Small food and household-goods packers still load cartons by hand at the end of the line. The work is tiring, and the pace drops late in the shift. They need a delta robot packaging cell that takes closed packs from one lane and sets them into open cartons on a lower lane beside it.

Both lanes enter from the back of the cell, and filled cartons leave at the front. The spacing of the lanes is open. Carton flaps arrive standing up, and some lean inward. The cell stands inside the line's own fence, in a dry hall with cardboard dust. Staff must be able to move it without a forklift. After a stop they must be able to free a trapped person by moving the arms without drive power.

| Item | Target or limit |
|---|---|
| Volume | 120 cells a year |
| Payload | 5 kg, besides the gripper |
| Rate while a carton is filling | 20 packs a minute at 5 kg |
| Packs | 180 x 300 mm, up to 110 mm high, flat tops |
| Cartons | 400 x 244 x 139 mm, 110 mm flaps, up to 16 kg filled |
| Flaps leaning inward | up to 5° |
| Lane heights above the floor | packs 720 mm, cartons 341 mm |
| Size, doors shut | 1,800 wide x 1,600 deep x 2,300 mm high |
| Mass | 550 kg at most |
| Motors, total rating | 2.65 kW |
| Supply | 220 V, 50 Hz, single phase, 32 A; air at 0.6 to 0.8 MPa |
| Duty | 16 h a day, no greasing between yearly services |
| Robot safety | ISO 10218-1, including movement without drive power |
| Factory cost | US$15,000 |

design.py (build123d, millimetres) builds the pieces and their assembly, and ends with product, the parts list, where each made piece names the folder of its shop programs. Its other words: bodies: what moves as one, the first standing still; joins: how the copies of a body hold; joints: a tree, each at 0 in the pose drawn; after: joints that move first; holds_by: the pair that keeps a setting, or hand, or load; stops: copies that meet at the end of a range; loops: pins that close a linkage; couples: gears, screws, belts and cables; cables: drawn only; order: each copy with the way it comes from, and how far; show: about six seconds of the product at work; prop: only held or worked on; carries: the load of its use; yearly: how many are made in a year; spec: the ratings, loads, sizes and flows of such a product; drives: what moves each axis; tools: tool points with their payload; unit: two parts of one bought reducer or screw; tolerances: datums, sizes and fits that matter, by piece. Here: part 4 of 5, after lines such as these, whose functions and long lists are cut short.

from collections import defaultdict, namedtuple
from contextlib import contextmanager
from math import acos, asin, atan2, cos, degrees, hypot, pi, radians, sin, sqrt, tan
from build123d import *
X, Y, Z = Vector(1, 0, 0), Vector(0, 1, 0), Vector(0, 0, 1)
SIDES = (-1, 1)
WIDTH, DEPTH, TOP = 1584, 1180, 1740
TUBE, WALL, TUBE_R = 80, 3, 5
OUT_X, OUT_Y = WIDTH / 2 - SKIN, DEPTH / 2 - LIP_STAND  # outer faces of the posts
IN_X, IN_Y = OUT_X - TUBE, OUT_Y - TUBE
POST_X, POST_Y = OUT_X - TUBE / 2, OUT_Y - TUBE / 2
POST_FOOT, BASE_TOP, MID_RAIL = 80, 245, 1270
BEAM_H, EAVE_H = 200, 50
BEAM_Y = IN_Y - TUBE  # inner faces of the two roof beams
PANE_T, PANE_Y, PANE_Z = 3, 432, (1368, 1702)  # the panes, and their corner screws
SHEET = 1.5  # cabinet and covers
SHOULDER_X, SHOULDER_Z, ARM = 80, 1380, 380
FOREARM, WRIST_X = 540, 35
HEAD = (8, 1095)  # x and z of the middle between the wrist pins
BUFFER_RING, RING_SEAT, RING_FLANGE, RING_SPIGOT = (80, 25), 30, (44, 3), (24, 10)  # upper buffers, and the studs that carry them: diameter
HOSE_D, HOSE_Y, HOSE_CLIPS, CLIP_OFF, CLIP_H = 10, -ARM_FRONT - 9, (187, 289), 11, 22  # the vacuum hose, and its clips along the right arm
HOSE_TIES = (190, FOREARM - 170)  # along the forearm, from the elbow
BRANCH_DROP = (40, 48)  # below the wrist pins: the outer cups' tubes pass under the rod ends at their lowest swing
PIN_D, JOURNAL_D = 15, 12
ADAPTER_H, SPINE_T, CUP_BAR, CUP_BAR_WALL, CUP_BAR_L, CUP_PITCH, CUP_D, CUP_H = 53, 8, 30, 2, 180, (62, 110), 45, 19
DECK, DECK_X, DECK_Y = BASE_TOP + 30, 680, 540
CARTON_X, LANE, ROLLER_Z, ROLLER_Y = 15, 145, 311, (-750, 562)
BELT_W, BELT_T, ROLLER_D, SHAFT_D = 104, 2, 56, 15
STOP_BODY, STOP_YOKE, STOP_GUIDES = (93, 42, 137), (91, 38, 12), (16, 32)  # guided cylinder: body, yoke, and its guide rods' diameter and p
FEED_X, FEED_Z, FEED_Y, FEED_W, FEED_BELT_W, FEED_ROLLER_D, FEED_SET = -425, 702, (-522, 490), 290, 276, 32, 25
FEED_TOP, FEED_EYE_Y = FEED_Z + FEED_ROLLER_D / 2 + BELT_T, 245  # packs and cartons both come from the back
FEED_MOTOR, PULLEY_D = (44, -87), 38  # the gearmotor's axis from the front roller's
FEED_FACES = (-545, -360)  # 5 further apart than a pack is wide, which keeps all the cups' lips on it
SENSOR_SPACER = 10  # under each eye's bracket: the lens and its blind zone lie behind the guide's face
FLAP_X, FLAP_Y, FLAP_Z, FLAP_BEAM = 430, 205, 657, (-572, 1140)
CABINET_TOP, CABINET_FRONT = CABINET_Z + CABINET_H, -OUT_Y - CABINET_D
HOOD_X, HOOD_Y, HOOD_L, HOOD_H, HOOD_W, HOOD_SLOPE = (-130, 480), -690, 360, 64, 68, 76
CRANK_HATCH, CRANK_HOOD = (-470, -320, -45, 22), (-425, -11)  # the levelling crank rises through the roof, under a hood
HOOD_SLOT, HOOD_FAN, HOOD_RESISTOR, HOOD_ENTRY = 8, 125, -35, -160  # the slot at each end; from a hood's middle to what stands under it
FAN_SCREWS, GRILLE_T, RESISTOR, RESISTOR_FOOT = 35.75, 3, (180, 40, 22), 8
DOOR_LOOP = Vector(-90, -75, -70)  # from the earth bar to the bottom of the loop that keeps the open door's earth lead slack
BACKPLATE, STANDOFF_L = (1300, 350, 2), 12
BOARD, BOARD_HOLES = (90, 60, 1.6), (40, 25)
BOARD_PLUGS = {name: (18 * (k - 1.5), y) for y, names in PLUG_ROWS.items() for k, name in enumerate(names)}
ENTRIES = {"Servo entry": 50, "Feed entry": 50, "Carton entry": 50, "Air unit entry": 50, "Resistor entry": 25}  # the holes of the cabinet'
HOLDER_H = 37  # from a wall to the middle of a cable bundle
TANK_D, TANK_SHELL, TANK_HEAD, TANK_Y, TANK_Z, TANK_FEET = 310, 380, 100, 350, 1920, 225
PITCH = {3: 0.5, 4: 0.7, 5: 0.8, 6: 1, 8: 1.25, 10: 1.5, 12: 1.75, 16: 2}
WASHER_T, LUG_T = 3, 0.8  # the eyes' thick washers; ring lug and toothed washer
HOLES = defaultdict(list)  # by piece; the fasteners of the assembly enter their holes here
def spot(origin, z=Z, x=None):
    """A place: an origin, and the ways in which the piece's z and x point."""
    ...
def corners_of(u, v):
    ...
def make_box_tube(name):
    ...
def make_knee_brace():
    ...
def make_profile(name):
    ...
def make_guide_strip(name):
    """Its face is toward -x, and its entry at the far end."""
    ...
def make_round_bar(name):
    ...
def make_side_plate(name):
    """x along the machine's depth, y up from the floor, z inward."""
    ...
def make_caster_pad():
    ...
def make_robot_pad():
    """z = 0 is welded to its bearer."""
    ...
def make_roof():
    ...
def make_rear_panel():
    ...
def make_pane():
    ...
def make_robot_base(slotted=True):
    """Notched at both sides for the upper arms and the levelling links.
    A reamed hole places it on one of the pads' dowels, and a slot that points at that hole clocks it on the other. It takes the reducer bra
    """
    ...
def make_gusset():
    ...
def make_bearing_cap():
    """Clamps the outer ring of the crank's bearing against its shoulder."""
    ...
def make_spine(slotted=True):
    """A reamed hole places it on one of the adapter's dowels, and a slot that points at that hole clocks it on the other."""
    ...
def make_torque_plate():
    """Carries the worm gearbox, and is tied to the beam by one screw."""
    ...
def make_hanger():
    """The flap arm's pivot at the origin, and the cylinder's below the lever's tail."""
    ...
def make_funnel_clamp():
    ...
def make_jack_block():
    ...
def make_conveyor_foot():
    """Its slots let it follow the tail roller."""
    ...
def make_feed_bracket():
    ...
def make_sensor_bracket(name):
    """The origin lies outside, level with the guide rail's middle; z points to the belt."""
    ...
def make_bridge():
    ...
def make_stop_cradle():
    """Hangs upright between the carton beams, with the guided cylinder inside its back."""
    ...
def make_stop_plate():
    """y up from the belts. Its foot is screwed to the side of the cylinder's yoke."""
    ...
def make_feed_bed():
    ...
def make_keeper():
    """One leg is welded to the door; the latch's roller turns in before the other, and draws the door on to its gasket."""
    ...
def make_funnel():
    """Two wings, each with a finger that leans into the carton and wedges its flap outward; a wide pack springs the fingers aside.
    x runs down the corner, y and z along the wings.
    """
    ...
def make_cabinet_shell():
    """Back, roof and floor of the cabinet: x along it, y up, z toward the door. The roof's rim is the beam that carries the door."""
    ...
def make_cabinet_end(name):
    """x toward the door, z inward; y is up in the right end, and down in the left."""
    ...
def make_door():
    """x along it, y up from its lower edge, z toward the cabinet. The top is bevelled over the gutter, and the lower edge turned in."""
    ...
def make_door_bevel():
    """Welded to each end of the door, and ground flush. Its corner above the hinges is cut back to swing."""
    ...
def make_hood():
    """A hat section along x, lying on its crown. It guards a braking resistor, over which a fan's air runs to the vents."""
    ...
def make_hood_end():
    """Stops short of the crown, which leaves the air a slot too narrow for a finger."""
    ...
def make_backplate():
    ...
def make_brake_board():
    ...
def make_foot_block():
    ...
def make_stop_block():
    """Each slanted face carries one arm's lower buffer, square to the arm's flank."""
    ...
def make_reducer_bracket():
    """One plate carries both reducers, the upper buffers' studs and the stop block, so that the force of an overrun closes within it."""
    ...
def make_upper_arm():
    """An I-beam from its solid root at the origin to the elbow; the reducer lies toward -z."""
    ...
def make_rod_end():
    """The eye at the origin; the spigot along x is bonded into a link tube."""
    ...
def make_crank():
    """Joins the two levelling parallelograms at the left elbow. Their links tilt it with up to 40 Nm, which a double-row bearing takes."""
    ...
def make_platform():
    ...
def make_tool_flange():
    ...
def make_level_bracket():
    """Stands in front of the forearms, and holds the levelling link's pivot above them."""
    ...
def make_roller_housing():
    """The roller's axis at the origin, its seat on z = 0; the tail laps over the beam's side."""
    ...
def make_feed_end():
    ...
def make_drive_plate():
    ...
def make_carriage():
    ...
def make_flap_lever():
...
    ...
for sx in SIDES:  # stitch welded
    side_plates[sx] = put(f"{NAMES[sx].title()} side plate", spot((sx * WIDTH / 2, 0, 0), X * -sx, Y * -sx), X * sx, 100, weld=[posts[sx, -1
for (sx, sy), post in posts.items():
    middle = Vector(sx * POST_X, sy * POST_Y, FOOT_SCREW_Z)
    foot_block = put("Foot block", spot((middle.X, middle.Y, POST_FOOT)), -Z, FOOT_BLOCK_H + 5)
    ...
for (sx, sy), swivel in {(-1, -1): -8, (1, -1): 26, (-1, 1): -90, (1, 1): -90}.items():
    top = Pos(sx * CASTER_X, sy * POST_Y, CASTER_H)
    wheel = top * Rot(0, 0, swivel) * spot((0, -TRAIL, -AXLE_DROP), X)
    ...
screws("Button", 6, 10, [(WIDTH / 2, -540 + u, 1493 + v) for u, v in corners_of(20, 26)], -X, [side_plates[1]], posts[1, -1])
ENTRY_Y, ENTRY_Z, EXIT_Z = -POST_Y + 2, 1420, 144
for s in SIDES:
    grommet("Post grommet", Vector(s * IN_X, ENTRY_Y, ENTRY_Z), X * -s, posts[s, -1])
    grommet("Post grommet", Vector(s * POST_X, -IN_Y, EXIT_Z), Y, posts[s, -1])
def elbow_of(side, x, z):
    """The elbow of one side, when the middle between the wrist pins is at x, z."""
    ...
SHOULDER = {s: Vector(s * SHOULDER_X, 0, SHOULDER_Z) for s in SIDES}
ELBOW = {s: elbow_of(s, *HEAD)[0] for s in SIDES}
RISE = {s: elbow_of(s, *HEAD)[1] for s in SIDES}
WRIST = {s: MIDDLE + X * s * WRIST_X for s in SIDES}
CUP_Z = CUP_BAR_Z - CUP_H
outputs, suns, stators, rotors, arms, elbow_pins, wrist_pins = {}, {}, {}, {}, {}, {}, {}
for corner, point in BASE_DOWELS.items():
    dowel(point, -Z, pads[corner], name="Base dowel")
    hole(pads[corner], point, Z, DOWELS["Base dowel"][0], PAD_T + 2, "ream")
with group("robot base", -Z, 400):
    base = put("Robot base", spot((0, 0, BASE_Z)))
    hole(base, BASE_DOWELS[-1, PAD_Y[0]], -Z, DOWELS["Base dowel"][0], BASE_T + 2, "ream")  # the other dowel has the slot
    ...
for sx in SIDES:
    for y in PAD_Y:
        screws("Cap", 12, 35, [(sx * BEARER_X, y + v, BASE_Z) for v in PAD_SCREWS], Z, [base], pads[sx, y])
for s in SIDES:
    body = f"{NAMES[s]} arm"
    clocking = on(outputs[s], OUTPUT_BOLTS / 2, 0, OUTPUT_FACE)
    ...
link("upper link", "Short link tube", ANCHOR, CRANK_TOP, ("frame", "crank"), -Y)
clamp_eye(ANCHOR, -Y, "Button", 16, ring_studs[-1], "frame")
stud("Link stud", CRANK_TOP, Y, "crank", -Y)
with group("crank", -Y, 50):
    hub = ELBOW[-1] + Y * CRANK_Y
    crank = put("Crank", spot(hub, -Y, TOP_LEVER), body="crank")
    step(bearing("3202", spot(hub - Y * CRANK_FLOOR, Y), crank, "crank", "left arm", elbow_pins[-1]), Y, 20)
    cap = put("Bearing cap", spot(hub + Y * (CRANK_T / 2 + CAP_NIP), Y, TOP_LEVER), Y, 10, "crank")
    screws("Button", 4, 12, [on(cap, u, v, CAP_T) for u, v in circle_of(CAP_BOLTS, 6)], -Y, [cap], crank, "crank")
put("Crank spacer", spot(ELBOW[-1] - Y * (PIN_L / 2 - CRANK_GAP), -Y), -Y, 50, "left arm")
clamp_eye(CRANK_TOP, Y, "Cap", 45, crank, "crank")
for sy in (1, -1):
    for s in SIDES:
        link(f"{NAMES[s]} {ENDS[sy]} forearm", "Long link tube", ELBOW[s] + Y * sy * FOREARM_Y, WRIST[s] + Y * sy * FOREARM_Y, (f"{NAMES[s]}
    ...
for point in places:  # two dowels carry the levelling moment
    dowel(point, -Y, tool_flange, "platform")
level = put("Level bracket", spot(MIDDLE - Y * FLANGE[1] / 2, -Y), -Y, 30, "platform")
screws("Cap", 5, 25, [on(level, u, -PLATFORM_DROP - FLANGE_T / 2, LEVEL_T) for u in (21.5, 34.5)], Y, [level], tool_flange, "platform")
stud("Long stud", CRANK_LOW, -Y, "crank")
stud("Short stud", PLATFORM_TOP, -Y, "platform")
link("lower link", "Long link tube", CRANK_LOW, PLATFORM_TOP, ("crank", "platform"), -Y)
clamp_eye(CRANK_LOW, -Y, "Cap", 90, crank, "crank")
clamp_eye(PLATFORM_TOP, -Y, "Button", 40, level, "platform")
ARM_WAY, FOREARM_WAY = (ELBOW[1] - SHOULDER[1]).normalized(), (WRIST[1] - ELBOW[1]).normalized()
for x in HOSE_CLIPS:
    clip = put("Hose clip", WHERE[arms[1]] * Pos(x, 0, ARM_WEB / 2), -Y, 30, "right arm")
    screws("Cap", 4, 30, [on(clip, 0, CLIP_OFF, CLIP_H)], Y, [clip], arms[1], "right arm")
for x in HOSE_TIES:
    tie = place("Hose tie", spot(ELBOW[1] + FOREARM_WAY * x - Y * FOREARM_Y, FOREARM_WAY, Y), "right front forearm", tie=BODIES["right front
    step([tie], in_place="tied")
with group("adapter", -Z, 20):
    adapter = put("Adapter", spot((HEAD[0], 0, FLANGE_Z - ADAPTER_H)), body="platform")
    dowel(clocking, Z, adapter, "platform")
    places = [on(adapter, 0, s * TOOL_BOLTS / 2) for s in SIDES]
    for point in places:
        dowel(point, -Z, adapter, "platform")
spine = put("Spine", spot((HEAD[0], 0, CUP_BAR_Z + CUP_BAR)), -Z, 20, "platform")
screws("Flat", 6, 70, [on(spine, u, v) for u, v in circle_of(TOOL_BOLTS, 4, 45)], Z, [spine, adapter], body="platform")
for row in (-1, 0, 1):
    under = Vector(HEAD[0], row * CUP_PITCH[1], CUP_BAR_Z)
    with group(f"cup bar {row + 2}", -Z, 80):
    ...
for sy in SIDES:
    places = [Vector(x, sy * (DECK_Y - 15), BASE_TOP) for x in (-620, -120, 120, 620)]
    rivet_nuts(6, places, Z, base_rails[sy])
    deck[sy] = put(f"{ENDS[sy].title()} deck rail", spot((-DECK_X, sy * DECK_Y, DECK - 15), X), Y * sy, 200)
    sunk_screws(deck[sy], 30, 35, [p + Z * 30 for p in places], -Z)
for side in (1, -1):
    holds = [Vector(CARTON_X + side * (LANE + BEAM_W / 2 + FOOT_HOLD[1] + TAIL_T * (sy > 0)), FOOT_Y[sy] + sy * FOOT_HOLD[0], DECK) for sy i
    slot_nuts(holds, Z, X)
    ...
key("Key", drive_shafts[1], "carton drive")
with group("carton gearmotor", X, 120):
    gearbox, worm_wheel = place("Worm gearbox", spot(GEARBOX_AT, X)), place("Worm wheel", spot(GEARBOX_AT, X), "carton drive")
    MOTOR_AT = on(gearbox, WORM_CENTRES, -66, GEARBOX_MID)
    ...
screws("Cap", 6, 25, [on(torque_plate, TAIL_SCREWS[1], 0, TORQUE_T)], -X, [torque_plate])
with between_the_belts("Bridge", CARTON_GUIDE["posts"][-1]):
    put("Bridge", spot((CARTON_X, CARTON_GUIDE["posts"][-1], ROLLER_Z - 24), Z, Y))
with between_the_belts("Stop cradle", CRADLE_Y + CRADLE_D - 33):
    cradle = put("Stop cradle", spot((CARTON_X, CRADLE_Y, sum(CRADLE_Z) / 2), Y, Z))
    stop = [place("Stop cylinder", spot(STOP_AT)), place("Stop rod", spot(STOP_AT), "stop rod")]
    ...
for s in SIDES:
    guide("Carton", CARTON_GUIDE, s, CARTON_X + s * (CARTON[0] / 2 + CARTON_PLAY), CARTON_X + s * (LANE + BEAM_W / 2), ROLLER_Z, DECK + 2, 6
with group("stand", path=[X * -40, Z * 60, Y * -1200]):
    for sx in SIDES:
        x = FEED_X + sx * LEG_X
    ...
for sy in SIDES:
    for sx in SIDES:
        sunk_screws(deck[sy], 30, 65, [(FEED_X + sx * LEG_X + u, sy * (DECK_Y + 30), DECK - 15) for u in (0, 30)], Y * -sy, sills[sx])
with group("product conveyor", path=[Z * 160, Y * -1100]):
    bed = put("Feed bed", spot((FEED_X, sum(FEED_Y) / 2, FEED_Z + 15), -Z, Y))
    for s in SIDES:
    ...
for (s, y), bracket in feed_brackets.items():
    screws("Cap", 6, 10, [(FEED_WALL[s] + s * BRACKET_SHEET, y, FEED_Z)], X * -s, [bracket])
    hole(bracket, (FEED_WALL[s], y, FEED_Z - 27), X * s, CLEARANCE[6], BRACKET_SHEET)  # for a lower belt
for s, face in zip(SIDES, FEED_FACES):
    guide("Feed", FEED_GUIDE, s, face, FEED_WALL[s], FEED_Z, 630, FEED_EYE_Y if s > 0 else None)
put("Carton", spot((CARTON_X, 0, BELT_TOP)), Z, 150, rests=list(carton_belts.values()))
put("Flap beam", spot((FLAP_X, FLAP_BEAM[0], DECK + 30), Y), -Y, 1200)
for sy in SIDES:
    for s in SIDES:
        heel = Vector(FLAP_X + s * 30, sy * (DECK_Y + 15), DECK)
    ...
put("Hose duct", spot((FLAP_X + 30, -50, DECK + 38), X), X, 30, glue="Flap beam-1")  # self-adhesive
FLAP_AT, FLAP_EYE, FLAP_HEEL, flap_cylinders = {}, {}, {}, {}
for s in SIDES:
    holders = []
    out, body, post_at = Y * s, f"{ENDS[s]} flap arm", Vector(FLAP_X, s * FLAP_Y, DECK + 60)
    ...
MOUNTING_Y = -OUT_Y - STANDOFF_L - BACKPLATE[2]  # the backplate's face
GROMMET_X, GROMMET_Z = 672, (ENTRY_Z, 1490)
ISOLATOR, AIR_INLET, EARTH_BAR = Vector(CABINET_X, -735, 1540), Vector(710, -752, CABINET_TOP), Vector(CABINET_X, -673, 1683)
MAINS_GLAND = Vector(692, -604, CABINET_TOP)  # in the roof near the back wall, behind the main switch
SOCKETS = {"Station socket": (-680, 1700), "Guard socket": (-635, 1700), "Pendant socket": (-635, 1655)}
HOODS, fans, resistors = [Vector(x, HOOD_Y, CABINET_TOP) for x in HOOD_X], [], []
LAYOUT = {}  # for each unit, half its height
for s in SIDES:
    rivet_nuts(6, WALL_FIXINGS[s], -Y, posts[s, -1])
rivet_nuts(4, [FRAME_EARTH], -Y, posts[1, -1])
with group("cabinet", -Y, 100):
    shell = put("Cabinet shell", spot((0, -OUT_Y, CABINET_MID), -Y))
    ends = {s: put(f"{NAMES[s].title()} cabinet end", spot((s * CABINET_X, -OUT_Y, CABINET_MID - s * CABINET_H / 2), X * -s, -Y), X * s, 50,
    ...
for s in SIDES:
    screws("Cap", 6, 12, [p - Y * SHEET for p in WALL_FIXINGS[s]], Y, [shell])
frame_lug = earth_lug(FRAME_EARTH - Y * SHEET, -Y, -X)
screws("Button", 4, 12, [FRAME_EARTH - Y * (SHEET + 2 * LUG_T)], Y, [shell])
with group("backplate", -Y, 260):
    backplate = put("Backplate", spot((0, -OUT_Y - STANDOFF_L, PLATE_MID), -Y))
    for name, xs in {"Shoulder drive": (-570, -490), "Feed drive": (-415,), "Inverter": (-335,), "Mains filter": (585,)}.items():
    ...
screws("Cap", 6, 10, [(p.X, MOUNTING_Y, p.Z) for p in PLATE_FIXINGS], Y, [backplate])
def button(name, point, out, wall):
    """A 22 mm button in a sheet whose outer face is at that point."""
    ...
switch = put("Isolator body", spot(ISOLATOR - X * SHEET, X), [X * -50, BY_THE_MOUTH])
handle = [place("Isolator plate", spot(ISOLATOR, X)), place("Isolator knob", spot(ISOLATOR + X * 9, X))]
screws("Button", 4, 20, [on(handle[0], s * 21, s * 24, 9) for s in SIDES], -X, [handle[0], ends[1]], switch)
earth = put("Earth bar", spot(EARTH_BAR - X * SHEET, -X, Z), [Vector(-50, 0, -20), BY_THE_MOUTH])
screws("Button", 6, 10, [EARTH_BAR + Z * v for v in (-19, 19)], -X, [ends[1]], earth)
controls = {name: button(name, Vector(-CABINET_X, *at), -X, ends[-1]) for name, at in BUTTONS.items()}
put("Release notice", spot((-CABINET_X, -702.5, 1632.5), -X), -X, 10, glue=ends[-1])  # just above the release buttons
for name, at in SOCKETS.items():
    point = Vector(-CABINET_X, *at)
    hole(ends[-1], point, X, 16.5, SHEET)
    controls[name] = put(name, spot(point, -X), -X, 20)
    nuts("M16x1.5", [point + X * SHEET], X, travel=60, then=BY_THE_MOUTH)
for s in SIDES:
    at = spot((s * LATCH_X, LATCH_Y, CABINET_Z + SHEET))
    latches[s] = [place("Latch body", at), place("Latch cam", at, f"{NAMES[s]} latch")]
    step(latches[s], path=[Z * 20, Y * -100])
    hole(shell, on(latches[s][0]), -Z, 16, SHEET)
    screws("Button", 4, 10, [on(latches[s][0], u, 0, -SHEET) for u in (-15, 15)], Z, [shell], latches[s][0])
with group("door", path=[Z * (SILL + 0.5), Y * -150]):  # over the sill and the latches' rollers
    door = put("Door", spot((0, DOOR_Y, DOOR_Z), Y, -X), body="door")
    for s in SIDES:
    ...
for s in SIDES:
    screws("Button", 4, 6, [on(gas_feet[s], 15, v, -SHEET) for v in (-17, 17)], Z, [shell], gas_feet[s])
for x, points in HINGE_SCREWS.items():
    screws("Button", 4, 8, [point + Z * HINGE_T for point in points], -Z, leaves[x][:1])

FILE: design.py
def hood(top, sheet):
    """A hood with its two ends, screwed to the sheet whose outer face is at that point."""
    with group(f"hood at {top.X:g}", Z, 80):
        hat = put("Hood", spot(top + Z * HOOD_H, -Z))
        for s in SIDES:
            put("Hood end", spot(top + Z * HOOD_H + X * s * HOOD_L / 2, X * s, Y * -s), X * s, 20, weld=hat)
    screws("Tapping", 4.2, 9.5, [top + Vector(u, v, SHEET) for u, v in corners_of(160, 62)], -Z, [hat], sheet)


for top in HOODS:
    hood(top, shell)

# ---------------------------------------------------------------- assembly: air units and covers

VALVES, EJECTOR = Vector(330, -IN_Y, BASE_TOP - TUBE / 2), Vector(SHOULDER_X, -BEAM_Y, 1640)
REGULATOR, DUMP_VALVE = Vector(560, -BEAM_Y, 1630), Vector(420, -BEAM_Y, 1620)
for name, at, lugs, holder in (
    ("Valve manifold", spot(VALVES, Y, Z), UNITS["Valve manifold"][1] / 2 + 7, base_rails[-1]),
    ("Vacuum ejector", spot(EJECTOR, Y), UNITS["Vacuum ejector"][1] / 2 + 7, beams[-1]),
    ("Dump valve", spot(DUMP_VALVE, Y), UNITS["Dump valve"][1] / 2 + 7, beams[-1]),
    ("Filter regulator", spot(REGULATOR, Y, -X), 37, beams[-1]),
):
    places = [(at * (Pos(s * lugs, 0) if name == "Filter regulator" else Pos(0, s * lugs))).position for s in SIDES]
    rivet_nuts(5, places, Y, holder)
    unit = put(name, at, Y, 80)
    screws("Cap", 5, 12, [p + Y * 3 for p in places], -Y, [unit], travel=80)

# The cables' holders
TRUNK_Z, BASE_RUN = (1565, 1605), 215
for s in SIDES:
    cable_holder(Vector(s * IN_X, -POST_Y, GROMMET_Z[1]), X * -s, Y, posts[s, -1])
for y in (-250, 0, 250):
    cable_holder(Vector(-IN_X, y, TOP - EAVE_H / 2), X, Y, eaves[-1])
for x, row in ((-480, 0), (-220, 0), (-400, 1), (-50, 1)):
    cable_holder(Vector(x, BEAM_Y, TRUNK_Z[row]), -Y, X, beams[1])
for x in (-450, 600):
    cable_holder(Vector(x, -IN_Y, BASE_RUN), Y, X, base_rails[-1])


def cover(name, at, out, d, fixings, t):
    """A sheet on button screws; fixings: by the piece behind it, the places of the rivet nuts."""
    for holder, points in fixings.items():
        rivet_nuts(d, list(map(Vector, points)), out, holder)
    sheet = put(name, at, out, 50)
    screws("Button", d, 12, [Vector(p) + out * t for points in fixings.values() for p in points], -out, [sheet])
    return sheet


fixings = {posts[s, 1]: [(s * 738, OUT_Y, z) for z in (1400, 1700)] for s in SIDES} | {mid_rails[1]: [(x, OUT_Y, MID_RAIL + TUBE / 2) for x in (-500, 0, 500)]}
rear_panel = cover("Rear panel", spot((0, OUT_Y + SHEET, 0), -Y), Y, 6, fixings, SHEET)
REAR_STOP = Vector(600, OUT_Y + SHEET, 1600)  # one at each infeed corner
rear_stops = {s: button("Stop button", Vector(s * REAR_STOP.X, REAR_STOP.Y, REAR_STOP.Z), Y, rear_panel) for s in SIDES}
for s in SIDES:
    cable_holder(Vector(s * 200, OUT_Y, REAR_STOP.Z), -Y, X, rear_panel)
for s in SIDES:
    fixings = {side_plates[s]: [(s * WIDTH / 2, v, z) for v in (-PANE_Y, PANE_Y) for z in PANE_Z]}
    cover("Pane", spot((s * WIDTH / 2, 0, PANE_Z[0]), X * s, Y * s), X * s, 5, fixings, PANE_T)
TANK_FIXINGS = [(Vector(s * TANK_FEET, TANK_Y + v, TOP), under) for s in SIDES for v, under in ((-100, bearers[s]), (100, beams[1]))]
for point, under in TANK_FIXINGS:
    rivet_nuts(6, [point], Z, under)
fixings = {beams[s]: [(x, s * (BEAM_Y + TUBE / 2), TOP) for x in (-650, -350, 350, 650)] for s in SIDES} | {eaves[s]: [(s * POST_X, 0, TOP)] for s in SIDES}
roof = cover("Roof", spot((0, 0, TOP)), Z, 6, fixings, SHEET)
hood(Vector(*CRANK_HOOD, TOP + SHEET), roof)
ROOF_HOLE = Vector(0, 130, TOP + SHEET)
grommet("Roof grommet", ROOF_HOLE, Z, roof)
AIR_HOLES = {s: Vector(680 + s * 12, -BEAM_Y + 30, TOP + SHEET) for s in SIDES}
for point in AIR_HOLES.values():
    grommet("Tube grommet", point, Z, roof)
receiver = put("Receiver", spot((0, TANK_Y, TANK_Z)), Z, 50)
screws("Cap", 6, 16, [point + Z * (SHEET + 4) for point, _ in TANK_FIXINGS], -Z, [receiver, roof])

# ---------------------------------------------------------------- cables and tubes

CABLES = []
RUBBER, GREY, GREEN, ORANGE, BLUE, BROWN, RED, EARTH = (f"{colour} rubber" for colour in ("black", "#8d9196", "#2f8f4a", "#f07a45", "#2a5fc0", "#6b4226", "#c4272b", "#a6b82a"))


def run(corners, radius, body="frame"):
    """Points and directions along a line of corners that are rounded off."""
    corners = list(map(Vector, corners))
    legs = [b - a for a, b in zip(corners, corners[1:])]
    room = [leg.length / (1 if k in (0, len(legs) - 1) else 2) for k, leg in enumerate(legs)]
    points = [(corners[0], legs[0].normalized())]
    for k, corner in enumerate(corners[1:-1]):
        before, after = legs[k].normalized(), legs[k + 1].normalized()
        back = min(radius * tan(radians(before.get_angle(after) / 2)), room[k], room[k + 1])
        points += [(corner - before * back, before), (corner + after * back, after)]
    points.append((corners[-1], legs[-1].normalized()))
    return [[body, p, way] for k, (p, way) in enumerate(points) if k == 0 or (p - points[k - 1][0]).length > 0.2]


def cable(d, finish, *corners, radius=None, body="frame", then=()):
    """then: what follows a free loop, on other bodies."""
    CABLES.append({"d": d, "finish": finish, "through": [*run(corners, radius or max(4 * d, 26), body), *then]})


STRIP, RELAY, IO, CONTROLLER, SUPPLY, FILTER, BATTERY = (f"{name}-1" for name in ("Terminal strip", "Safety relay", "IO module", "Motion controller", "Power supply", "Mains filter", "Release battery"))


def port(unit, across, depth, top=False):
    """Where a wire leaves a unit in the cabinet: at its lower edge, or at its top."""
    return on(unit) + Vector(across, -depth, LAYOUT[unit] * (1 if top or unit in (STRIP, BATTERY) else -1))


def plug(name, depth):
    """From a terminal of the brake board out to that depth."""
    pad = on(board, *BOARD_PLUGS[name], BOARD[2])
    return [pad, Vector(pad.X, MOUNTING_Y - depth, pad.Z)]


def level_with(point, z):
    return Vector(point.X, point.Y, z)


def from_io(across):
    """From the IO module, forward until it clears the terminal strip."""
    start = port(IO, across, 48)
    return [start, level_with(start, 1535), level_with(port(IO, across, 105 + across), 1535)]


def to_grommet(head, side, z, offset):
    """From a unit down or up to a grommet's height, and along the cabinet until it stands before the grommet."""
    return [*head, level_with(head[-1], z + offset.Z), Vector(side * GROMMET_X + offset.X, head[-1].Y, z + offset.Z)]


def pair(a, u, b, v):
    """Live and neutral, 6 mm2."""
    return [(5, colour, a, u + 8 * k, b, v + 8 * k) for k, colour in enumerate((BROWN, BLUE))]


# In the cabinet: the harness lies in lanes between the two rows of units, and above the upper row.
DRIVES = ("Shoulder drive-1", "Shoulder drive-2", "Feed drive-1", "Inverter-1")
BRANCHES = dict(zip(("Shoulder breaker-1", "Shoulder breaker-2", "Branch breaker-1", "Branch breaker-2", "Branch breaker-3"), (*DRIVES, SUPPLY)))
HARNESS = [  # diameter, colour, from, across, to, across
    *[(4, GREEN, a, -14, b, 18) for a, b in zip(DRIVES[2:0:-1], DRIVES[1::-1])],
    (4, GREEN, CONTROLLER, -50, DRIVES[2], 12),
    (4, GREEN, CONTROLLER, 20, IO, -28),
    (4, GREY, IO, -14, DRIVES[3], 22),
    *pair("Breaker-1", -4, FILTER, -22),
    *pair(FILTER, 4, STRIP, 130),
    *pair(STRIP, 110, "Contactor-1", -4),
    *pair("Contactor-2", -4, STRIP, 90),
    *[(6, RUBBER, STRIP, 16 * k, breaker, 0) for k, breaker in enumerate(BRANCHES)],
    *[(4, EARTH, STRIP, -146 + 5 * k, unit, -6) for k, unit in enumerate((*DRIVES, SUPPLY, FILTER))],
    *[(4, GREY, RELAY, -18 + 5 * k, drive, 4) for k, drive in enumerate(DRIVES[:3])],
    *[(4, GREY, STRIP, u, unit, v) for u, unit, v in ((-90, CONTROLLER, 50), (-70, IO, 28), (-40, RELAY, 0))],
    *[(3, colour, SUPPLY, 8 * k, STRIP, 8 * k - 24) for k, colour in enumerate((RED, BLUE))],
]
TOP_HARNESS = [
    *pair("Contactor-1", -4, "Contactor-2", -4),
    (3, BLUE, RELAY, 8, "Contactor-1", 12),  # feedback, through both mirror contacts
    (3, BLUE, "Contactor-1", 18, "Contactor-2", 12),
    (3, BLUE, "Contactor-2", 18, RELAY, 4),
    (4, RED, RELAY, -18, IO, 28),  # the supply of the valves' and the inverter's outputs
    (4, GREY, RELAY, -12, CONTROLLER, 50),
    *[(6, RUBBER, breaker, 0, unit, -14) for breaker, unit in BRANCHES.items()],
]
for wires, first_lane, top in ((HARNESS, 1453, False), (TOP_HARNESS, 1704, True)):
    for k, (d, colour, a, u, b, v) in enumerate(wires):
        depth, lane = 11 + 6.5 * (k % 5), first_lane + 7 * (k // 5)
        start, end = port(a, u, depth, top), port(b, v, depth, top)
        cable(d, colour, start, level_with(start, lane), level_with(end, lane), end, radius=4 * d)
for k, resistor in enumerate(resistors):  # its lead from the drive, and a contactor's coil by way of its thermal switch
    for j, (d, colour, unit, across, y) in enumerate(((5, RUBBER, DRIVES[k], 12, -5), (3, RED, RELAY, 18 - 5 * k, 1), (3, RED, f"Contactor-{k + 1}", -18, 6))):
        start, end = port(unit, across, 47 + 4 * j, True), on(resistor, -RESISTOR[0] / 2, y, RESISTOR_FOOT + RESISTOR[2] / 2)
        x, lane = HOODS[k].X + HOOD_ENTRY, 1714 + 6 * k
        cable(d, colour, start, level_with(start, lane), (x, start.Y, lane), (x, end.Y, lane), (x, end.Y, end.Z), end, radius=3 * d)
start, end = port(STRIP, -100, 43), port(BATTERY, 40, 43)  # charges the release battery
cable(4, RED, start, level_with(start, 1462), level_with(end, 1462), end)
for name, unit, across, depth in (("supply", BATTERY, -40, 43), ("safety", RELAY, 8, 56)):
    start, end = port(unit, across, depth), plug(name, depth)
    cable(4, RED, start, level_with(start, 1462), level_with(end[1], 1462), *end[::-1])
for s, drive in zip(SIDES, DRIVES):
    start, end = port(drive, -20, 47 + 3 * s), plug(f"{NAMES[s]} release", 47 + 3 * s)
    cable(4, GREY, start, level_with(start, 1470), level_with(end[1], 1470), *end[::-1])
    start, end, x = on(controls[f"{NAMES[s].title()} release button"], z=-45), plug(f"{NAMES[s]} button", 150 - 4 * s), -640 + 4 * s
    cable(4, GREY, start, (x, start.Y, start.Z), (x, end[1].Y, start.Z - 100), (x, end[1].Y, end[1].Z), *end[::-1])
for k, colour in enumerate((BROWN, BLUE)):  # of the mains, only the short way from the gland to the switch's shrouded terminals stays live
    start, end = MAINS_GLAND + Vector(3, 6 * k - 3), ISOLATOR + Vector(-42, 12 * k, 30)
    cable(5, colour, start, level_with(start, 1620), level_with(end, 1620), end)
    start, end = end - Z * 60, port("Breaker-1", 8 * k - 4, 48, True)
    cable(5, colour, start, level_with(start, 1470), (640 + 6 * k, end.Y, 1470), (640 + 6 * k, end.Y, 1710 - 6 * k), level_with(end, 1710 - 6 * k), end)
start, bar = MAINS_GLAND - X * 3, EARTH_BAR - X * (SHEET + 10)
cable(5, EARTH, start, level_with(start, bar.Z + 22), (start.X, bar.Y, bar.Z + 22), bar + Z * 22)
cable(5, EARTH, bar - Z * 30, (700, bar.Y, bar.Z - 30), (700, bar.Y, 1520), level_with(port(STRIP, 146, 43), 1520), port(STRIP, 146, 43))
cable(3.5, EARTH, bar + Z * 32, bar + Vector(-25, 0, 32), then=[["frame", bar + DOOR_LOOP, -Y], *run([on(door_lug, 30, 0, 4), on(door_lug, 18, 0, 2)], 0, "door")])
for lug, z in ((frame_lug, -8), (plate_lug, 8)):
    lead = on(lug, 45, 0, 2)
    cable(4, EARTH, bar + Z * z, (lead.X, bar.Y, bar.Z + z), lead, on(lug, 18, 0, 2))

CONTROL_LEADS = (("Guard socket", RELAY, -16), ("Stop button", RELAY, -4), ("Station socket", RELAY, 8), ("Station socket", IO, -20), ("Cycle stop button", IO, -8), ("Pendant socket", CONTROLLER, -40))
for k, (name, unit, across) in enumerate(CONTROL_LEADS):
    start, end = on(controls[name], z=-14 if name in SOCKETS else -45), port(unit, across, 12 + 6 * k, True)
    x, lane = -690 + 7 * k, CABINET_TOP - 10
    cable(5, GREY, start, (x, start.Y, start.Z), (x, end.Y, lane), level_with(end, lane), end)
for fan, across in zip(fans, (-110, 74)):
    for k, colour in enumerate((RED, BLUE)):
        start, end, lane = on(fan, 28 - 4 * k, 36, 25), port(STRIP, across + 8 * k, 43), 1522 + 4 * k
        cable(3, colour, start, level_with(start, lane), (end.X, start.Y, lane), level_with(end, lane), end)

# From the safety relay to the two rear stop buttons, and to the dump valve
offset, sides = Vector(-13, 0, 0), {s: [on(rear_stops[s], u, 0, -SHEET - HOLDER_H) for u in (-11, 11)] for s in SIDES}
trunk = [(-BEAM_Y + 16, GROMMET_Z[1]), (-BEAM_Y + 16, TOP - 25), (BEAM_Y - HOLDER_H, TOP - 25), (BEAM_Y - HOLDER_H, TOP - BEAM_H - 20), (OUT_Y - HOLDER_H, TOP - BEAM_H - 20), (OUT_Y - HOLDER_H, REAR_STOP.Z)]
cable(5, GREY, *to_grommet([port(RELAY, 16, 64)], -1, GROMMET_Z[1], offset), *[Vector(-GROMMET_X, y, z) + offset for y, z in trunk], sides[-1][0])
cable(5, GREY, sides[-1][1], sides[1][0])
offset, end = Vector(0, 0, -8), DUMP_VALVE + Vector(0, 30, -UNITS["Dump valve"][1] / 2)
way = to_grommet([port(RELAY, 16, 74)], 1, GROMMET_Z[1], offset)
cable(5, GREY, *way, (GROMMET_X, end.Y, way[-1].Z), level_with(end, way[-1].Z), end)

# To the shoulder servos, along the left eave and the rear beam
for row, (s, drive) in enumerate(zip(SIDES, DRIVES)):
    for k, (d, colour, socket) in enumerate(((8, ORANGE, (54, -96)), (5, RUBBER, (52, -139)), (6, GREEN, (52, -167)))):
        offset, depth = Vector((k + row) % 3 - 1, (2 * k + row) % 3 - 1, 1 - k) * 10, 70 + 30 * row + 10 * k
        head = plug(f"{NAMES[s]} brake", depth) if k == 1 else [port(drive, 14 * k - 10, depth)]
        trunk = [Vector(-GROMMET_X, y, z) + offset for y, z in ((-BEAM_Y + 16, GROMMET_Z[1]), (-BEAM_Y + 16, TOP - 25), (BEAM_Y - HOLDER_H, TOP - 25), (BEAM_Y - HOLDER_H, TRUNK_Z[row]))]
        end = on(stators[s], 0, *socket)
        cable(d, colour, *to_grommet(head, -1, GROMMET_Z[1], offset), *trunk, (end.X, trunk[-1].Y, trunk[-1].Z), level_with(end, trunk[-1].Z), end)

# Down the front posts and along the base
BUNDLE = [Vector(0, 0, 0), *[Vector(u, v, u * v / 5) for u, v in corners_of(5, 5)]]
BASE_Y, RISER_X = HOLDER_H - IN_Y, -228


def down_the_post(side, place, head):
    """The corners from the cabinet to the inner side of the front base rail."""
    offset = BUNDLE[place]
    trunk = [(GROMMET_X, ENTRY_Y, ENTRY_Z), (POST_X, ENTRY_Y, ENTRY_Z), (POST_X, ENTRY_Y, EXIT_Z), (POST_X, BASE_Y, EXIT_Z), (GROMMET_X, BASE_Y, EXIT_Z), (GROMMET_X, BASE_Y, BASE_RUN)]
    trunk = [Vector(side * x, y, z) + offset for x, y, z in trunk]
    return [*to_grommet(head, side, ENTRY_Z, offset), *trunk] if head else trunk[1:]


def along_the_base(corners, x, y):
    """On along the front base rail to x, and back to y."""
    last = corners[-1]
    return [*corners, Vector(x, last.Y, last.Z), Vector(x, y, last.Z)]


for place, d, socket, y in ((1, 7, (-36, 0, -179), -353), (4, 6, (-35, -20, -200), -346)):
    way, end = along_the_base(down_the_post(-1, place, [port(DRIVES[2], 4 * place - 10, 60 + 14 * place)]), RISER_X, y), on(feed_drive[2], *socket)
    loop = run([(RISER_X, y, 330), (RISER_X, y, 360), (-190, y, 410), (-200, y, 502), (-377, y, 516), (end.X, end.Y + 20, 545), (end.X, end.Y, 580), end], 45)
    cable(d, RUBBER, *way, (RISER_X, y, 300), then=loop)
way = along_the_base(down_the_post(-1, 2, from_io(-20)), RISER_X + 6, -330)
start = on("Photo eye-2", 0, -11, 7)
cable(5, RUBBER, *way, (RISER_X + 6, -330, 350), then=run([(RISER_X - 8, -300, 400), (-265, -207, 422), (-265, -74, 478), (-265, 71, 554), (-258, 180, 680), (-262, start.Y, 790), on("Photo eye-2", 0, -45, 7), start], 60))
start = on("Photo eye-1", 0, -11, 7)
cable(4, RUBBER, *along_the_base(down_the_post(-1, 3, from_io(-8)), RISER_X - 8, start.Y), (RISER_X - 8, start.Y, start.Z), start)
start = on(stop[0], -STOP_BODY[0] / 2, 0, -90)
cable(3, RUBBER, *along_the_base(down_the_post(-1, 0, from_io(0)), start.X - 50, start.Y), start - X * 50, start)

way, end = down_the_post(1, 1, [port(DRIVES[3], -18, 100)])[:-2], on(carton_motor, 92, 54, -54)
cable(7, GREY, *way, (end.X, way[-1].Y, way[-1].Z), (end.X, -OUT_Y - 12, way[-1].Z), (end.X, -OUT_Y - 52, end.Z), end)
way = down_the_post(1, 2, from_io(8))
cable(6, GREY, *way, (VALVES.X + 60, way[-1].Y, way[-1].Z))
for s, place in zip(SIDES, (0, 3)):  # reed switches
    way, duct = down_the_post(1, place, from_io(18 + 4 * s)), Vector(FLAP_X + 41, 0, DECK + 38)
    way += [Vector(530, way[-1].Y, way[-1].Z), Vector(530, -IN_Y + 4, DECK + 20), duct + Vector(30, -IN_Y - 5, 8 - 10 * s)]
    if s < 0:
        way += [duct + Vector(0, -460, 26), duct + Vector(0, -285, 26), (478, -325, 400), (484, -280, 445), (510, -270, 478), (505, -270, 503)]
    else:
        way += [duct + Vector(0, -IN_Y - 5, -6), duct + Vector(0, 400, -6), duct + Vector(0, 400, 50), (480, 250, 390), (508, 250, 490)]
    side = FLAP_HEEL[s] + Vector(13.5, 0, 95)
    cable(4, RUBBER, *way, then=run([side + Vector(8, -3 * (s > 0), -2), side], 0, f"{ENDS[s]} cylinder"))
end = EJECTOR + Vector(20, 35, 10)
cable(4, GREY, *to_grommet(from_io(30), 1, GROMMET_Z[1], Vector(0, 0, 10)), (GROMMET_X, end.Y + 55, GROMMET_Z[1] + 10), (GROMMET_X, end.Y + 55, end.Z), (340, end.Y + 55, end.Z), (280, end.Y, end.Z), end)

# Air: from the inlet over the roofs to the regulator; on by the dump valve to the valves, and by the receiver to the ejector
for s, down in AIR_HOLES.items():
    outlet, x, end = on(air_inlet, s * 17, 0, 32), AIR_INLET.X + s * 43, REGULATOR + Vector(28, 30, -s * 6)
    over = [(x, outlet.Y, outlet.Z), (x, outlet.Y + 42, CABINET_TOP + 5), (x, -OUT_Y + 20, CABINET_TOP + 5), down + Vector(0, -70, 34), down + Z * 34]
    cable(8, RUBBER, outlet, *over, level_with(down, end.Z), end)
cable(8, BLUE, REGULATOR + Vector(-28, 30, -10), DUMP_VALVE + Vector(25, 30))
start, way = DUMP_VALVE + Vector(-25, 30), down_the_post(1, 4, None)
cable(8, BLUE, start, start - X * 40, level_with(start - X * 40, 1520), (600, start.Y, way[0].Z), (600, way[0].Y, way[0].Z), *way, (VALVES.X + 60, way[-1].Y, way[-1].Z))
for s, start in ((1, REGULATOR + Vector(-28, 44, 10)), (-1, EJECTOR + Vector(-20, 30, 0))):
    x, y, end = s * 8, -BEAM_Y + 50 + 20 * s, on(receiver, s * 60, -TANK_D / 2 - 16, -20)
    cable(8, BLUE, start, *[start - X * 20, (start.X - 70, y, start.Z)] * (s > 0), (x, y, start.Z), (x, y, 1705), (x, ROOF_HOLE.Y, 1705), (x, ROOF_HOLE.Y, 1790), (end.X, ROOF_HOLE.Y, 1840), (end.X, ROOF_HOLE.Y, end.Z), end)
UNDER_BEAM = DECK - 16  # the tubes lie under the beams
for k, z in enumerate(STOP_PORTS):
    start, end, x = VALVES + Vector(-36, 50, 14 * k - 7), on(stop[0], 16, STOP_BODY[1] / 2 + 14, z), CARTON_X + LANE - 60 + 8 * k
    cable(6, ORANGE, start, start + Y * 40, (x, start.Y + 40, UNDER_BEAM), (x, end.Y + 70, UNDER_BEAM), end + Y * 70, end)
SLEEVES = {-1: ((400, -70, UNDER_BEAM), (560, -90, UNDER_BEAM), (575, -280, 360), (505, -302, 385), (479, -301, 406)), 1: ((400, 190, UNDER_BEAM), (515, 274, 215), (560, 285, 330), (525, 301, 375), (488, 301, 406))}
for s, across in ((-1, 36), (1, 0)):
    sleeve = run([Vector(SLEEVES[s][0]) - Y * 70, *SLEEVES[s]], 90)
    CABLES.append({"d": 18, "finish": RUBBER, "through": sleeve})
    for k, (reach, z) in enumerate(FLAP_PORTS):
        shift, mouth = Z * (7 * k - 3.5), on(flap_cylinders[s][0], 0, -reach, z - 12)
        start = VALVES + Vector(across, 50) + shift
        inside = [[body, p + shift, way] for body, p, way in sleeve]
        cable(6, ORANGE, start, start + Y * 20, Vector(400 + 10 * s, start.Y + 80, UNDER_BEAM) + shift, Vector(400 + 10 * s, start.Y + 120, UNDER_BEAM) + shift, then=[*inside, [f"{ENDS[s]} cylinder", mouth, Z]])

# Vacuum: clipped along the right arm and tied along its forearm, with a loop round the elbow and another at the wrist, and on to the cups.
# The wrist's loop bows back between the forearms. It has 220 of hose from the last tie to the manifold, which are never more than 205 apart.
beside = lambda point: point + Y * HOSE_Y
start, end, last_tie = EJECTOR + Vector(0, 30, -75), on(manifold, 16, 0, 23.5), beside(ELBOW[1] + FOREARM_WAY * HOSE_TIES[1])
wrist_loop = run([last_tie, last_tie + FOREARM_WAY * 24, WRIST[1] + Vector(56, 64, 116), end + X * 42, end], 3 * HOSE_D, "right front forearm")
cable(HOSE_D, RUBBER, start, level_with(start, SHOULDER_Z), SHOULDER[1] - Y * 130, then=[
    *[["right arm", beside(SHOULDER[1] + ARM_WAY * reach), ARM_WAY] for reach in HOSE_CLIPS],
    ["right arm", beside(ELBOW[1] + ARM_WAY * 10 + Z * 46), Vector(1, 0, -0.3).normalized()],
    ["right arm", beside(ELBOW[1] - FOREARM_WAY * 20 + Vector(32, 0, -36)), Vector(-0.3, 0, -1).normalized()],
    *[["right front forearm", beside(ELBOW[1] + FOREARM_WAY * reach), FOREARM_WAY] for reach in HOSE_TIES],
    *wrist_loop[1:-3],
    *[["platform", point, way] for _, point, way in wrist_loop[-2:]],
])
for k, stem in enumerate(PLACES["Cup stem"]):
    row, s, end = k // 2 - 1, SIDES[k % 2], (stem * Pos(0, 0, CUP_BAR + 34)).position
    start = on(manifold, s * 19, row * 14, 9)
    bends = [(HEAD[0] + s * 74, start.Y, start.Z), (HEAD[0] + s * 74, start.Y + row * 14, HEAD[1] - BRANCH_DROP[0]), (end.X + s * 2, end.Y - row * 8, HEAD[1] - BRANCH_DROP[1])] if row else [level_with(end, start.Z)]
    cable(6, RUBBER, start, *bends, end, radius=40, body="platform")

# Each cable entry is pierced for the cables that pass it, and for no others.
for name, size in ENTRIES.items():
    wall = Plane(PLACES[name][0])
    for wire in CABLES:
        points = [wall.to_local_coords(point) for _, point, _ in wire["through"]]
        for a, b in zip(points, points[1:]):
            if a.Z * b.Z < 0 and (crossing := a + (b - a) * (a.Z / (a.Z - b.Z))).length < size / 2:
                hole(f"{name}-1", wall.from_local_coords(crossing - Z * 3), wall.z_dir, wire["d"], SHEET + 6)

# ---------------------------------------------------------------- the product

S235, DC01, ALU, EXTRUDED = "mild steel S235", "steel DC01", "aluminium 6061-T6", "aluminium 6063-T6"
FRAME_PAINT, BLACK, BRIGHT, STAINLESS, STEEL = "#c9cacc paint", "black anodised", "aluminium", "stainless steel", "steel"
CASTER = "swivel caster 125 x 44, polyurethane"
REDUCER = "planetary reducer 110 with flange output, 35:1"
SERVO = "AC servo motor 80, 230 V 1 kW, 3.2 Nm, with 24 V brake and absolute encoder"
FEED_SERVO = "AC servo gear motor 60, 230 V 400 W, planetary 10:1"
GEARMOTOR = "worm gear motor 030, 20:1, 230 V 250 W, hollow shaft 14"
FLAP_CYLINDER, STOP_CYLINDER = "air cylinder ISO 6432 25 x 50 with rod eye and reed switches", "guided air cylinder 25 x 100, two guide rods 16 in plain bearings, with reed switches"
CUP, HANDLE, HINGE = "suction cup 45 with M10 stem", "main switch handle, red on yellow", "concealed steel hinge 60, to weld and screw on"
LATCH, GAS_SPRING = "sealed quarter-turn latch with roller cam and square key", "gas spring 6/15, 80 N, which locks at full stroke"
CRANK_BEARING = "double-row angular contact ball bearing 3202-2RS C3, 15 x 35 x 15.9"


def made(name, material, finish):
    return {"folder": name.lower().replace(" ", "_"), "material": material, "finish": finish}


def bought(name, finish, material, grams, threads=None):
    return {"bought": name, "finish": finish, "material": material, "grams": grams, **({"threads": threads} if threads else {})}


def thread(male, d, pitch, z0, z1):
    return {"male": male, "d": d, "pitch": pitch, "from": [0, 0, z0], "to": [0, 0, z1]}


def tapped(piece, grip, length):
    """The threads of a bought unit, which begin grip below the screws' heads."""
    along = lambda h, depth: Vector(h.at) + Vector(h.along) * depth
    return [{"male": False, "d": h.d, "pitch": PITCH[h.d], "from": along(h, grip), "to": along(h, grip + length)} for h in HOLES[piece] if h.kind == "tap"]


def belt_length(ends, d):
    """Inside length as ordered: the jacks stretch it by 0.35 % to its place."""
    return round((2 * (ends[1] - ends[0]) + pi * d) / 1.0035)


def hinge(name, base, moves, at, axis, **more):
    return {"name": name, "type": "hinge", "on": base, "moves": moves, "at": at, "axis": axis, **more}


def reach(x, cups, **others):
    """The move that brings the cups' lips to x, at that height."""
    return {**{f"{NAMES[s]} shoulder": round(RISE[s] - elbow_of(s, x, cups + HEAD[1] - CUP_Z)[1], 1) for s in SIDES}, **others}


def flaps(stroke):
    return {f"{ENDS[s]} flap cylinder": stroke for s in SIDES}


def copies(piece, shape):
    return [at * shape for at in PLACES[piece]]


PICK_X, CARRY_Z, PACK_L, PACK_H = sum(FEED_FACES) / 2, 900, 300, 80  # at that height the cups carry a pack of up to 130 over the guide
INDEX = round(degrees((FEED_EYE_Y + PACK_L / 2) / (FEED_ROLLER_D + BELT_T) * 2))
UNLATCHED = {f"{NAMES[s]} latch": 90 for s in SIDES}

if __name__ == "__main__":
    assembly = Compound(children=[
        *copies("Front left post", make_box_tube("Front left post")),  # Front left post
        *copies("Front right post", make_box_tube("Front right post")),  # Front right post
        *copies("Rear left post", make_box_tube("Rear left post")),  # Rear left post
        *copies("Rear right post", make_box_tube("Rear right post")),  # Rear right post
        *copies("Base rail", make_box_tube("Base rail")),  # Base rail
        *copies("Front rail", make_box_tube("Front rail")),  # Front rail
        *copies("Rear rail", make_box_tube("Rear rail")),  # Rear rail
        *copies("Side rail", make_box_tube("Side rail")),  # Side rail
        *copies("Front beam", make_box_tube("Front beam")),  # Front beam
        *copies("Rear beam", make_box_tube("Rear beam")),  # Rear beam
        *copies("Eave rail", make_box_tube("Eave rail")),  # Eave rail
        *copies("Bearer", make_box_tube("Bearer")),  # Bearer
        *copies("Knee brace", make_knee_brace()),  # Knee brace
        *copies("Left side plate", make_side_plate("Left side plate")),  # Left side plate
        *copies("Right side plate", make_side_plate("Right side plate")),  # Right side plate
        *copies("Caster pad", make_caster_pad()),  # Caster pad
        *copies("Robot pad", make_robot_pad()),  # Robot pad
        *copies("Foot block", make_foot_block()),  # Foot block
        *copies("Roof", make_roof()),  # Roof
        *copies("Rear panel", make_rear_panel()),  # Rear panel
        *copies("Pane", make_pane()),  # Pane
        *copies("Robot base", make_robot_base()),  # Robot base
        *copies("Reducer bracket", make_reducer_bracket()),  # Reducer bracket
        *copies("Gusset", make_gusset()),  # Gusset
        *copies("Stop block", make_stop_block()),  # Stop block
        *copies("Upper arm", make_upper_arm()),  # Upper arm
        *copies("Rod end", make_rod_end()),  # Rod end
        *copies("Crank", make_crank()),  # Crank
        *copies("Bearing cap", make_bearing_cap()),  # Bearing cap
        *copies("Platform", make_platform()),  # Platform
        *copies("Tool flange", make_tool_flange()),  # Tool flange
        *copies("Level bracket", make_level_bracket()),  # Level bracket
        *copies("Pivot pin", make_turned("Pivot pin")),  # Pivot pin
        *copies("Elbow pin", make_turned("Elbow pin")),  # Elbow pin
        *copies("Crank pin", make_turned("Crank pin")),  # Crank pin
        *copies("Short stud", make_turned("Short stud")),  # Short stud
        *copies("Link stud", make_turned("Link stud")),  # Link stud
        *copies("Anchor stud", make_turned("Anchor stud")),  # Anchor stud
        *copies("Stop stud", make_turned("Stop stud")),  # Stop stud
        *copies("Long stud", make_turned("Long stud")),  # Long stud
        *copies("Eye pin", make_turned("Eye pin")),  # Eye pin
        *copies("Heel stud", make_turned("Heel stud")),  # Heel stud
        *copies("Bearing spacer", make_turned("Bearing spacer")),  # Bearing spacer
        *copies("Crank spacer", make_turned("Crank spacer")),  # Crank spacer
        *copies("Eye washer", make_turned("Eye washer")),  # Eye washer
        *copies("Adapter", make_turned("Adapter")),  # Adapter
        *copies("Spine", make_spine()),  # Spine
        *copies("Cup bar", make_box_tube("Cup bar")),  # Cup bar
        *copies("Front deck rail", make_profile("Front deck rail")),  # Front deck rail
        *copies("Rear deck rail", make_profile("Rear deck rail")),  # Rear deck rail
        *copies("Stand sill", make_profile("Stand sill")),  # Stand sill
        *copies("Stand leg", make_profile("Stand leg")),  # Stand leg
        *copies("Stand bar", make_profile("Stand bar")),  # Stand bar
        *copies("Stand cross tie", make_profile("Stand cross tie")),  # Stand cross tie
        *copies("Stand side tie", make_profile("Stand side tie")),  # Stand side tie
        *copies("Feed side", make_profile("Feed side")),  # Feed side
        *copies("Flap beam", make_profile("Flap beam")),  # Flap beam
        *copies("Carton beam", make_profile("Carton beam")),  # Carton beam
        *copies("Carton guide rail", make_profile("Carton guide rail")),  # Carton guide rail
        *copies("Feed guide rail", make_profile("Feed guide rail")),  # Feed guide rail
        *copies("Carton roller", make_turned("Carton roller")),  # Carton roller
        *copies("Tail shaft", make_turned("Tail shaft")),  # Tail shaft
        *copies("Left drive shaft", make_turned("Left drive shaft")),  # Left drive shaft
        *copies("Right drive shaft", make_turned("Right drive shaft")),  # Right drive shaft
        *copies("Feed drive roller", make_turned("Feed drive roller")),  # Feed drive roller
        *copies("Feed tail roller", make_turned("Feed tail roller")),  # Feed tail roller

        *copies("Roller housing", make_roller_housing()),  # Roller housing
        *copies("Torque plate", make_torque_plate()),  # Torque plate
        *copies("Feed end", make_feed_end()),  # Feed end
        *copies("Drive plate", make_drive_plate()),  # Drive plate
        *copies("Jack block", make_jack_block()),  # Jack block
        *copies("Conveyor foot", make_conveyor_foot()),  # Conveyor foot
        *copies("Bridge", make_bridge()),  # Bridge
        *copies("Stop cradle", make_stop_cradle()),  # Stop cradle
        *copies("Stop plate", make_stop_plate()),  # Stop plate
        *copies("Feed bracket", make_feed_bracket()),  # Feed bracket
        *copies("Carton sensor bracket", make_sensor_bracket("Carton sensor bracket")),  # Carton sensor bracket
        *copies("Feed sensor bracket", make_sensor_bracket("Feed sensor bracket")),  # Feed sensor bracket
        *copies("Feed bed", make_feed_bed()),  # Feed bed
        *copies("Funnel", make_funnel()),  # Funnel
        *copies("Drive cover", make_drive_cover()),  # Drive cover
        *copies("Carton guide strip", make_guide_strip("Carton guide strip")),  # Carton guide strip
        *copies("Feed guide strip", make_guide_strip("Feed guide strip")),  # Feed guide strip
        *copies("Guide post", make_round_bar("Guide post")),  # Guide post
        *copies("Guide rod", make_round_bar("Guide rod")),  # Guide rod
        *copies("Flap post", make_round_bar("Flap post")),  # Flap post
        *copies("Carriage", make_carriage()),  # Carriage
        *copies("Hanger", make_hanger()),  # Hanger
        *copies("Flap lever", make_flap_lever()),  # Flap lever
        *copies("Funnel clamp", make_funnel_clamp()),  # Funnel clamp
        *copies("Flap bar", make_box_tube("Flap bar")),  # Flap bar
        *copies("Cabinet shell", make_cabinet_shell()),  # Cabinet shell
        *copies("Left cabinet end", make_cabinet_end("Left cabinet end")),  # Left cabinet end
        *copies("Right cabinet end", make_cabinet_end("Right cabinet end")),  # Right cabinet end
        *copies("Door", make_door()),  # Door
        *copies("Door bevel", make_door_bevel()),  # Door bevel
        *copies("Keeper", make_keeper()),  # Keeper
        *copies("Hood", make_hood()),  # Hood
        *copies("Hood end", make_hood_end()),  # Hood end
        *copies("Backplate", make_backplate()),  # Backplate
        *copies("Brake board", make_brake_board()),  # Brake board
        *copies("Levelling foot", make_levelling_foot()),  # Levelling foot
        *copies("Caster fork", make_caster_fork()),  # Caster fork
        *copies("Caster swivel", make_caster_swivel()),  # Caster swivel
        *copies("Caster hub", make_caster_hub()),  # Caster hub
        *copies("Caster tyre", make_caster_tyre()),  # Caster tyre
        *copies("Receiver", make_receiver()),  # Receiver
        *copies("Reducer case", make_reducer_case()),  # Reducer case
        *copies("Reducer output", make_reducer_output()),  # Reducer output
        *copies("Reducer input", make_reducer_input()),  # Reducer input
        *copies("Servo stator", make_servo_stator()),  # Servo stator
        *copies("Servo rotor", make_servo_rotor()),  # Servo rotor
        *copies("Servo brake", make_servo_end("brake")),  # Servo brake
        *copies("Servo encoder", make_servo_end("encoder")),  # Servo encoder
        *copies("Long link tube", make_link_tube(FOREARM)),  # Long link tube
        *copies("Short link tube", make_link_tube(ARM)),  # Short link tube
        *copies("Buffer", make_buffer()),  # Buffer
        *copies("Buffer ring", make_ring(RING_SEAT - 0.4, *BUFFER_RING)),  # Buffer ring
        *copies("Hose clip", make_hose_clip()),  # Hose clip
        *copies("Hose tie", make_hose_tie()),  # Hose tie
        *copies("Suction cup", make_suction_cup()),  # Suction cup
        *copies("Cup stem", make_cup_stem()),  # Cup stem
        *copies("Vacuum manifold", make_vacuum_manifold()),  # Vacuum manifold
        *copies("Carton belt", make_belt((0, 0), (ROLLER_Y[1] - ROLLER_Y[0], 0), ROLLER_D, BELT_W)),  # Carton belt
        *copies("Product belt", make_belt((0, 0), (FEED_Y[1] - FEED_Y[0], 0), FEED_ROLLER_D, FEED_BELT_W)),  # Product belt
        *copies("Timing belt", make_belt((0, 0), FEED_MOTOR, PULLEY_D, 15)),  # Timing belt
        *copies("Motor pulley", make_timing_pulley("Motor pulley", 14, "Key", False)),  # Motor pulley
        *copies("Roller pulley", make_timing_pulley("Roller pulley", JOURNAL_D, "Short key", True)),  # Roller pulley
        *copies("Coupling", make_coupling()),  # Coupling
        *copies("Short key", make_key("Short key")),  # Short key
        *copies("Key", make_key("Key")),  # Key
        *copies("Worm gearbox", make_worm_gearbox()),  # Worm gearbox
        *copies("Worm wheel", make_worm_wheel()),  # Worm wheel
        *copies("Carton motor", make_carton_motor()),  # Carton motor
        *copies("Fan cowl", make_fan_cowl()),  # Fan cowl
        *copies("Feed reducer", make_feed_reducer()),  # Feed reducer
        *copies("Feed output", make_feed_output()),  # Feed output
        *copies("Feed servo", make_feed_servo()),  # Feed servo
        *copies("End cap", make_end_cap()),  # End cap
        *copies("Post clamp", make_post_clamp("Post clamp")),  # Post clamp
        *copies("Cross clamp", make_cross_clamp()),  # Cross clamp
        *copies("Feed post clamp", make_post_clamp("Feed post clamp")),  # Feed post clamp
        *copies("Feed cross clamp", make_cross_clamp()),  # Feed cross clamp
        *copies("Photo eye", make_photo_eye()),  # Photo eye
        *copies("Sensor spacer", make_ring(4.3, 8, SENSOR_SPACER)),  # Sensor spacer
        *copies("Corner bracket", make_corner_bracket()),  # Corner bracket
        *copies("Post foot", make_post_foot()),  # Post foot
        *copies("Hose duct", make_duct(840, 40, 22)),  # Hose duct
        *copies("Flap cylinder", make_flap_cylinder()),  # Flap cylinder
        *copies("Flap piston", make_flap_piston()),  # Flap piston
        *copies("Stop cylinder", make_stop_cylinder()),  # Stop cylinder
        *copies("Stop rod", make_stop_rod()),  # Stop rod
        *copies("Shoulder screw", make_shoulder_screw(10)),  # Shoulder screw
        *copies("Carton", make_carton()),  # Carton
        *copies("Shoulder drive", make_unit("Shoulder drive")),  # Shoulder drive
        *copies("Feed drive", make_unit("Feed drive")),  # Feed drive
        *copies("Inverter", make_unit("Inverter")),  # Inverter
        *copies("Braking resistor", make_braking_resistor()),  # Braking resistor
        *copies("Mains filter", make_unit("Mains filter")),  # Mains filter
        *copies("Valve manifold", make_unit("Valve manifold")),  # Valve manifold
        *copies("Vacuum ejector", make_unit("Vacuum ejector")),  # Vacuum ejector
        *copies("Dump valve", make_unit("Dump valve")),  # Dump valve
        *copies("Power supply", make_module("Power supply")),  # Power supply
        *copies("Motion controller", make_module("Motion controller")),  # Motion controller
        *copies("IO module", make_module("IO module")),  # IO module
        *copies("Safety relay", make_module("Safety relay")),  # Safety relay
        *copies("Contactor", make_module("Contactor")),  # Contactor
        *copies("Breaker", make_module("Breaker")),  # Breaker
        *copies("Shoulder breaker", make_module("Shoulder breaker")),  # Shoulder breaker
        *copies("Branch breaker", make_module("Branch breaker")),  # Branch breaker
        *copies("Terminal strip", make_module("Terminal strip")),  # Terminal strip
        *copies("Release battery", make_module("Release battery")),  # Release battery
        *copies("DIN rail", make_din_rail()),  # DIN rail
        *copies("Mains gland", make_mains_gland()),  # Mains gland
        *copies("Earth bar", make_earth_bar()),  # Earth bar
        *copies("Filter regulator", make_regulator()),  # Filter regulator
        *copies("Fan", make_fan()),  # Fan
        *copies("Fan grille", make_fan_grille()),  # Fan grille
        *copies("Inlet filter", make_inlet_filter()),  # Inlet filter
        *copies("Isolator body", make_isolator_body()),  # Isolator body
        *copies("Isolator plate", make_isolator_plate()),  # Isolator plate
        *copies("Isolator knob", make_isolator_knob()),  # Isolator knob
        *copies("Stop button", make_stop_button()),  # Stop button
        *copies("Left release button", make_release_button()),  # Left release button
        *copies("Right release button", make_release_button()),  # Right release button
        *copies("Cycle stop button", make_push_button()),  # Cycle stop button
        *copies("Release notice", make_release_notice()),  # Release notice
        *copies("Panel nut", make_panel_nut()),  # Panel nut
        *copies("Servo entry", make_grommet("Servo entry")),  # Servo entry
        *copies("Feed entry", make_grommet("Feed entry")),  # Feed entry
        *copies("Carton entry", make_grommet("Carton entry")),  # Carton entry
        *copies("Air unit entry", make_grommet("Air unit entry")),  # Air unit entry
        *copies("Resistor entry", make_grommet("Resistor entry")),  # Resistor entry
        *copies("Roof grommet", make_grommet("Roof grommet")),  # Roof grommet
        *copies("Post grommet", make_grommet("Post grommet")),  # Post grommet
        *copies("Tube grommet", make_grommet("Tube grommet")),  # Tube grommet
        *copies("Toothed washer", make_ring(4.3, 8, LUG_T)),  # Toothed washer
        *copies("Ring lug", make_ring_lug()),  # Ring lug
        *copies("Air inlet", make_air_inlet()),  # Air inlet
        *copies("Hinge leaf", make_hinge_leaf()),  # Hinge leaf
        *copies("Door leaf", make_door_leaf()),  # Door leaf
        *copies("Door gasket", make_door_gasket()),  # Door gasket
        *copies("Slot nut", make_slot_nut()),  # Slot nut
        *copies("Bearing 3202 outer", make_bearing_ring("3202", True)),  # Bearing 3202 outer
        *copies("Bearing 3202 inner", make_bearing_ring("3202", False)),  # Bearing 3202 inner
        *copies("Latch body", make_latch_body()),  # Latch body
        *copies("Latch cam", make_latch_cam()),  # Latch cam
        *copies("Gas spring tube", make_gas_tube()),  # Gas spring tube
        *copies("Gas spring rod", make_gas_rod()),  # Gas spring rod
        *copies("Spring bracket", make_spring_bracket()),  # Spring bracket
        *copies("Cable holder", make_cable_holder()),  # Cable holder
        *copies("Station socket", make_panel_socket()),  # Station socket
        *copies("Guard socket", make_panel_socket()),  # Guard socket
        *copies("Pendant socket", make_panel_socket()),  # Pendant socket
        *copies("Rivet nut M4", make_rivet_nut(4)),  # Rivet nut M4
        *copies("Rivet nut M5", make_rivet_nut(5)),  # Rivet nut M5
        *copies("Rivet nut M6", make_rivet_nut(6)),  # Rivet nut M6
        *copies("Wide washer", make_ring(4.3, 12, 1)),  # Wide washer
        *copies("Nut M25x1.5", make_nut("M25x1.5")),  # Nut M25x1.5
        *copies("Clinch nut", make_clinch_nut()),  # Clinch nut
        *copies("Bearing 6001 outer", make_bearing_ring("6001", True)),  # Bearing 6001 outer
        *copies("Bearing 6001 inner", make_bearing_ring("6001", False)),  # Bearing 6001 inner
        *copies("Bearing 6002 outer", make_bearing_ring("6002", True)),  # Bearing 6002 outer
        *copies("Bearing 6002 inner", make_bearing_ring("6002", False)),  # Bearing 6002 inner
        *copies("Nut M4", make_nut("M4")),  # Nut M4
        *copies("Nut M10", make_nut("M10")),  # Nut M10
        *copies("Nut M16", make_nut("M16")),  # Nut M16
        *copies("Nut M16x1.5", make_nut("M16x1.5")),  # Nut M16x1.5
        *copies("Dowel", make_dowel("Dowel")),  # Dowel
        *copies("Base dowel", make_dowel("Base dowel")),  # Base dowel
        *copies("Standoff M6", make_ring(6, 8.7, STANDOFF_L)),  # Standoff M6
        *copies("Standoff M3", make_ring(3, 4.2, 8)),  # Standoff M3
        *copies("Earth stud", make_earth_stud()),  # Earth stud
        *copies("Button screw M3x6", make_screw("Button", 3, 6)),  # Button screw M3x6
        *copies("Button screw M4x6", make_screw("Button", 4, 6)),  # Button screw M4x6
        *copies("Button screw M4x8", make_screw("Button", 4, 8)),  # Button screw M4x8
        *copies("Button screw M4x10", make_screw("Button", 4, 10)),  # Button screw M4x10
        *copies("Button screw M4x12", make_screw("Button", 4, 12)),  # Button screw M4x12
        *copies("Button screw M4x20", make_screw("Button", 4, 20)),  # Button screw M4x20
        *copies("Button screw M4x40", make_screw("Button", 4, 40)),  # Button screw M4x40
        *copies("Button screw M5x12", make_screw("Button", 5, 12)),  # Button screw M5x12
        *copies("Button screw M6x10", make_screw("Button", 6, 10)),  # Button screw M6x10
        *copies("Button screw M6x12", make_screw("Button", 6, 12)),  # Button screw M6x12
        *copies("Button screw M8x16", make_screw("Button", 8, 16)),  # Button screw M8x16
        *copies("Button screw M8x20", make_screw("Button", 8, 20)),  # Button screw M8x20
        *copies("Button screw M8x40", make_screw("Button", 8, 40)),  # Button screw M8x40
        *copies("Button screw M8x55", make_screw("Button", 8, 55)),  # Button screw M8x55
        *copies("Cap screw M3x18", make_screw("Cap", 3, 18)),  # Cap screw M3x18
        *copies("Cap screw M4x8", make_screw("Cap", 4, 8)),  # Cap screw M4x8
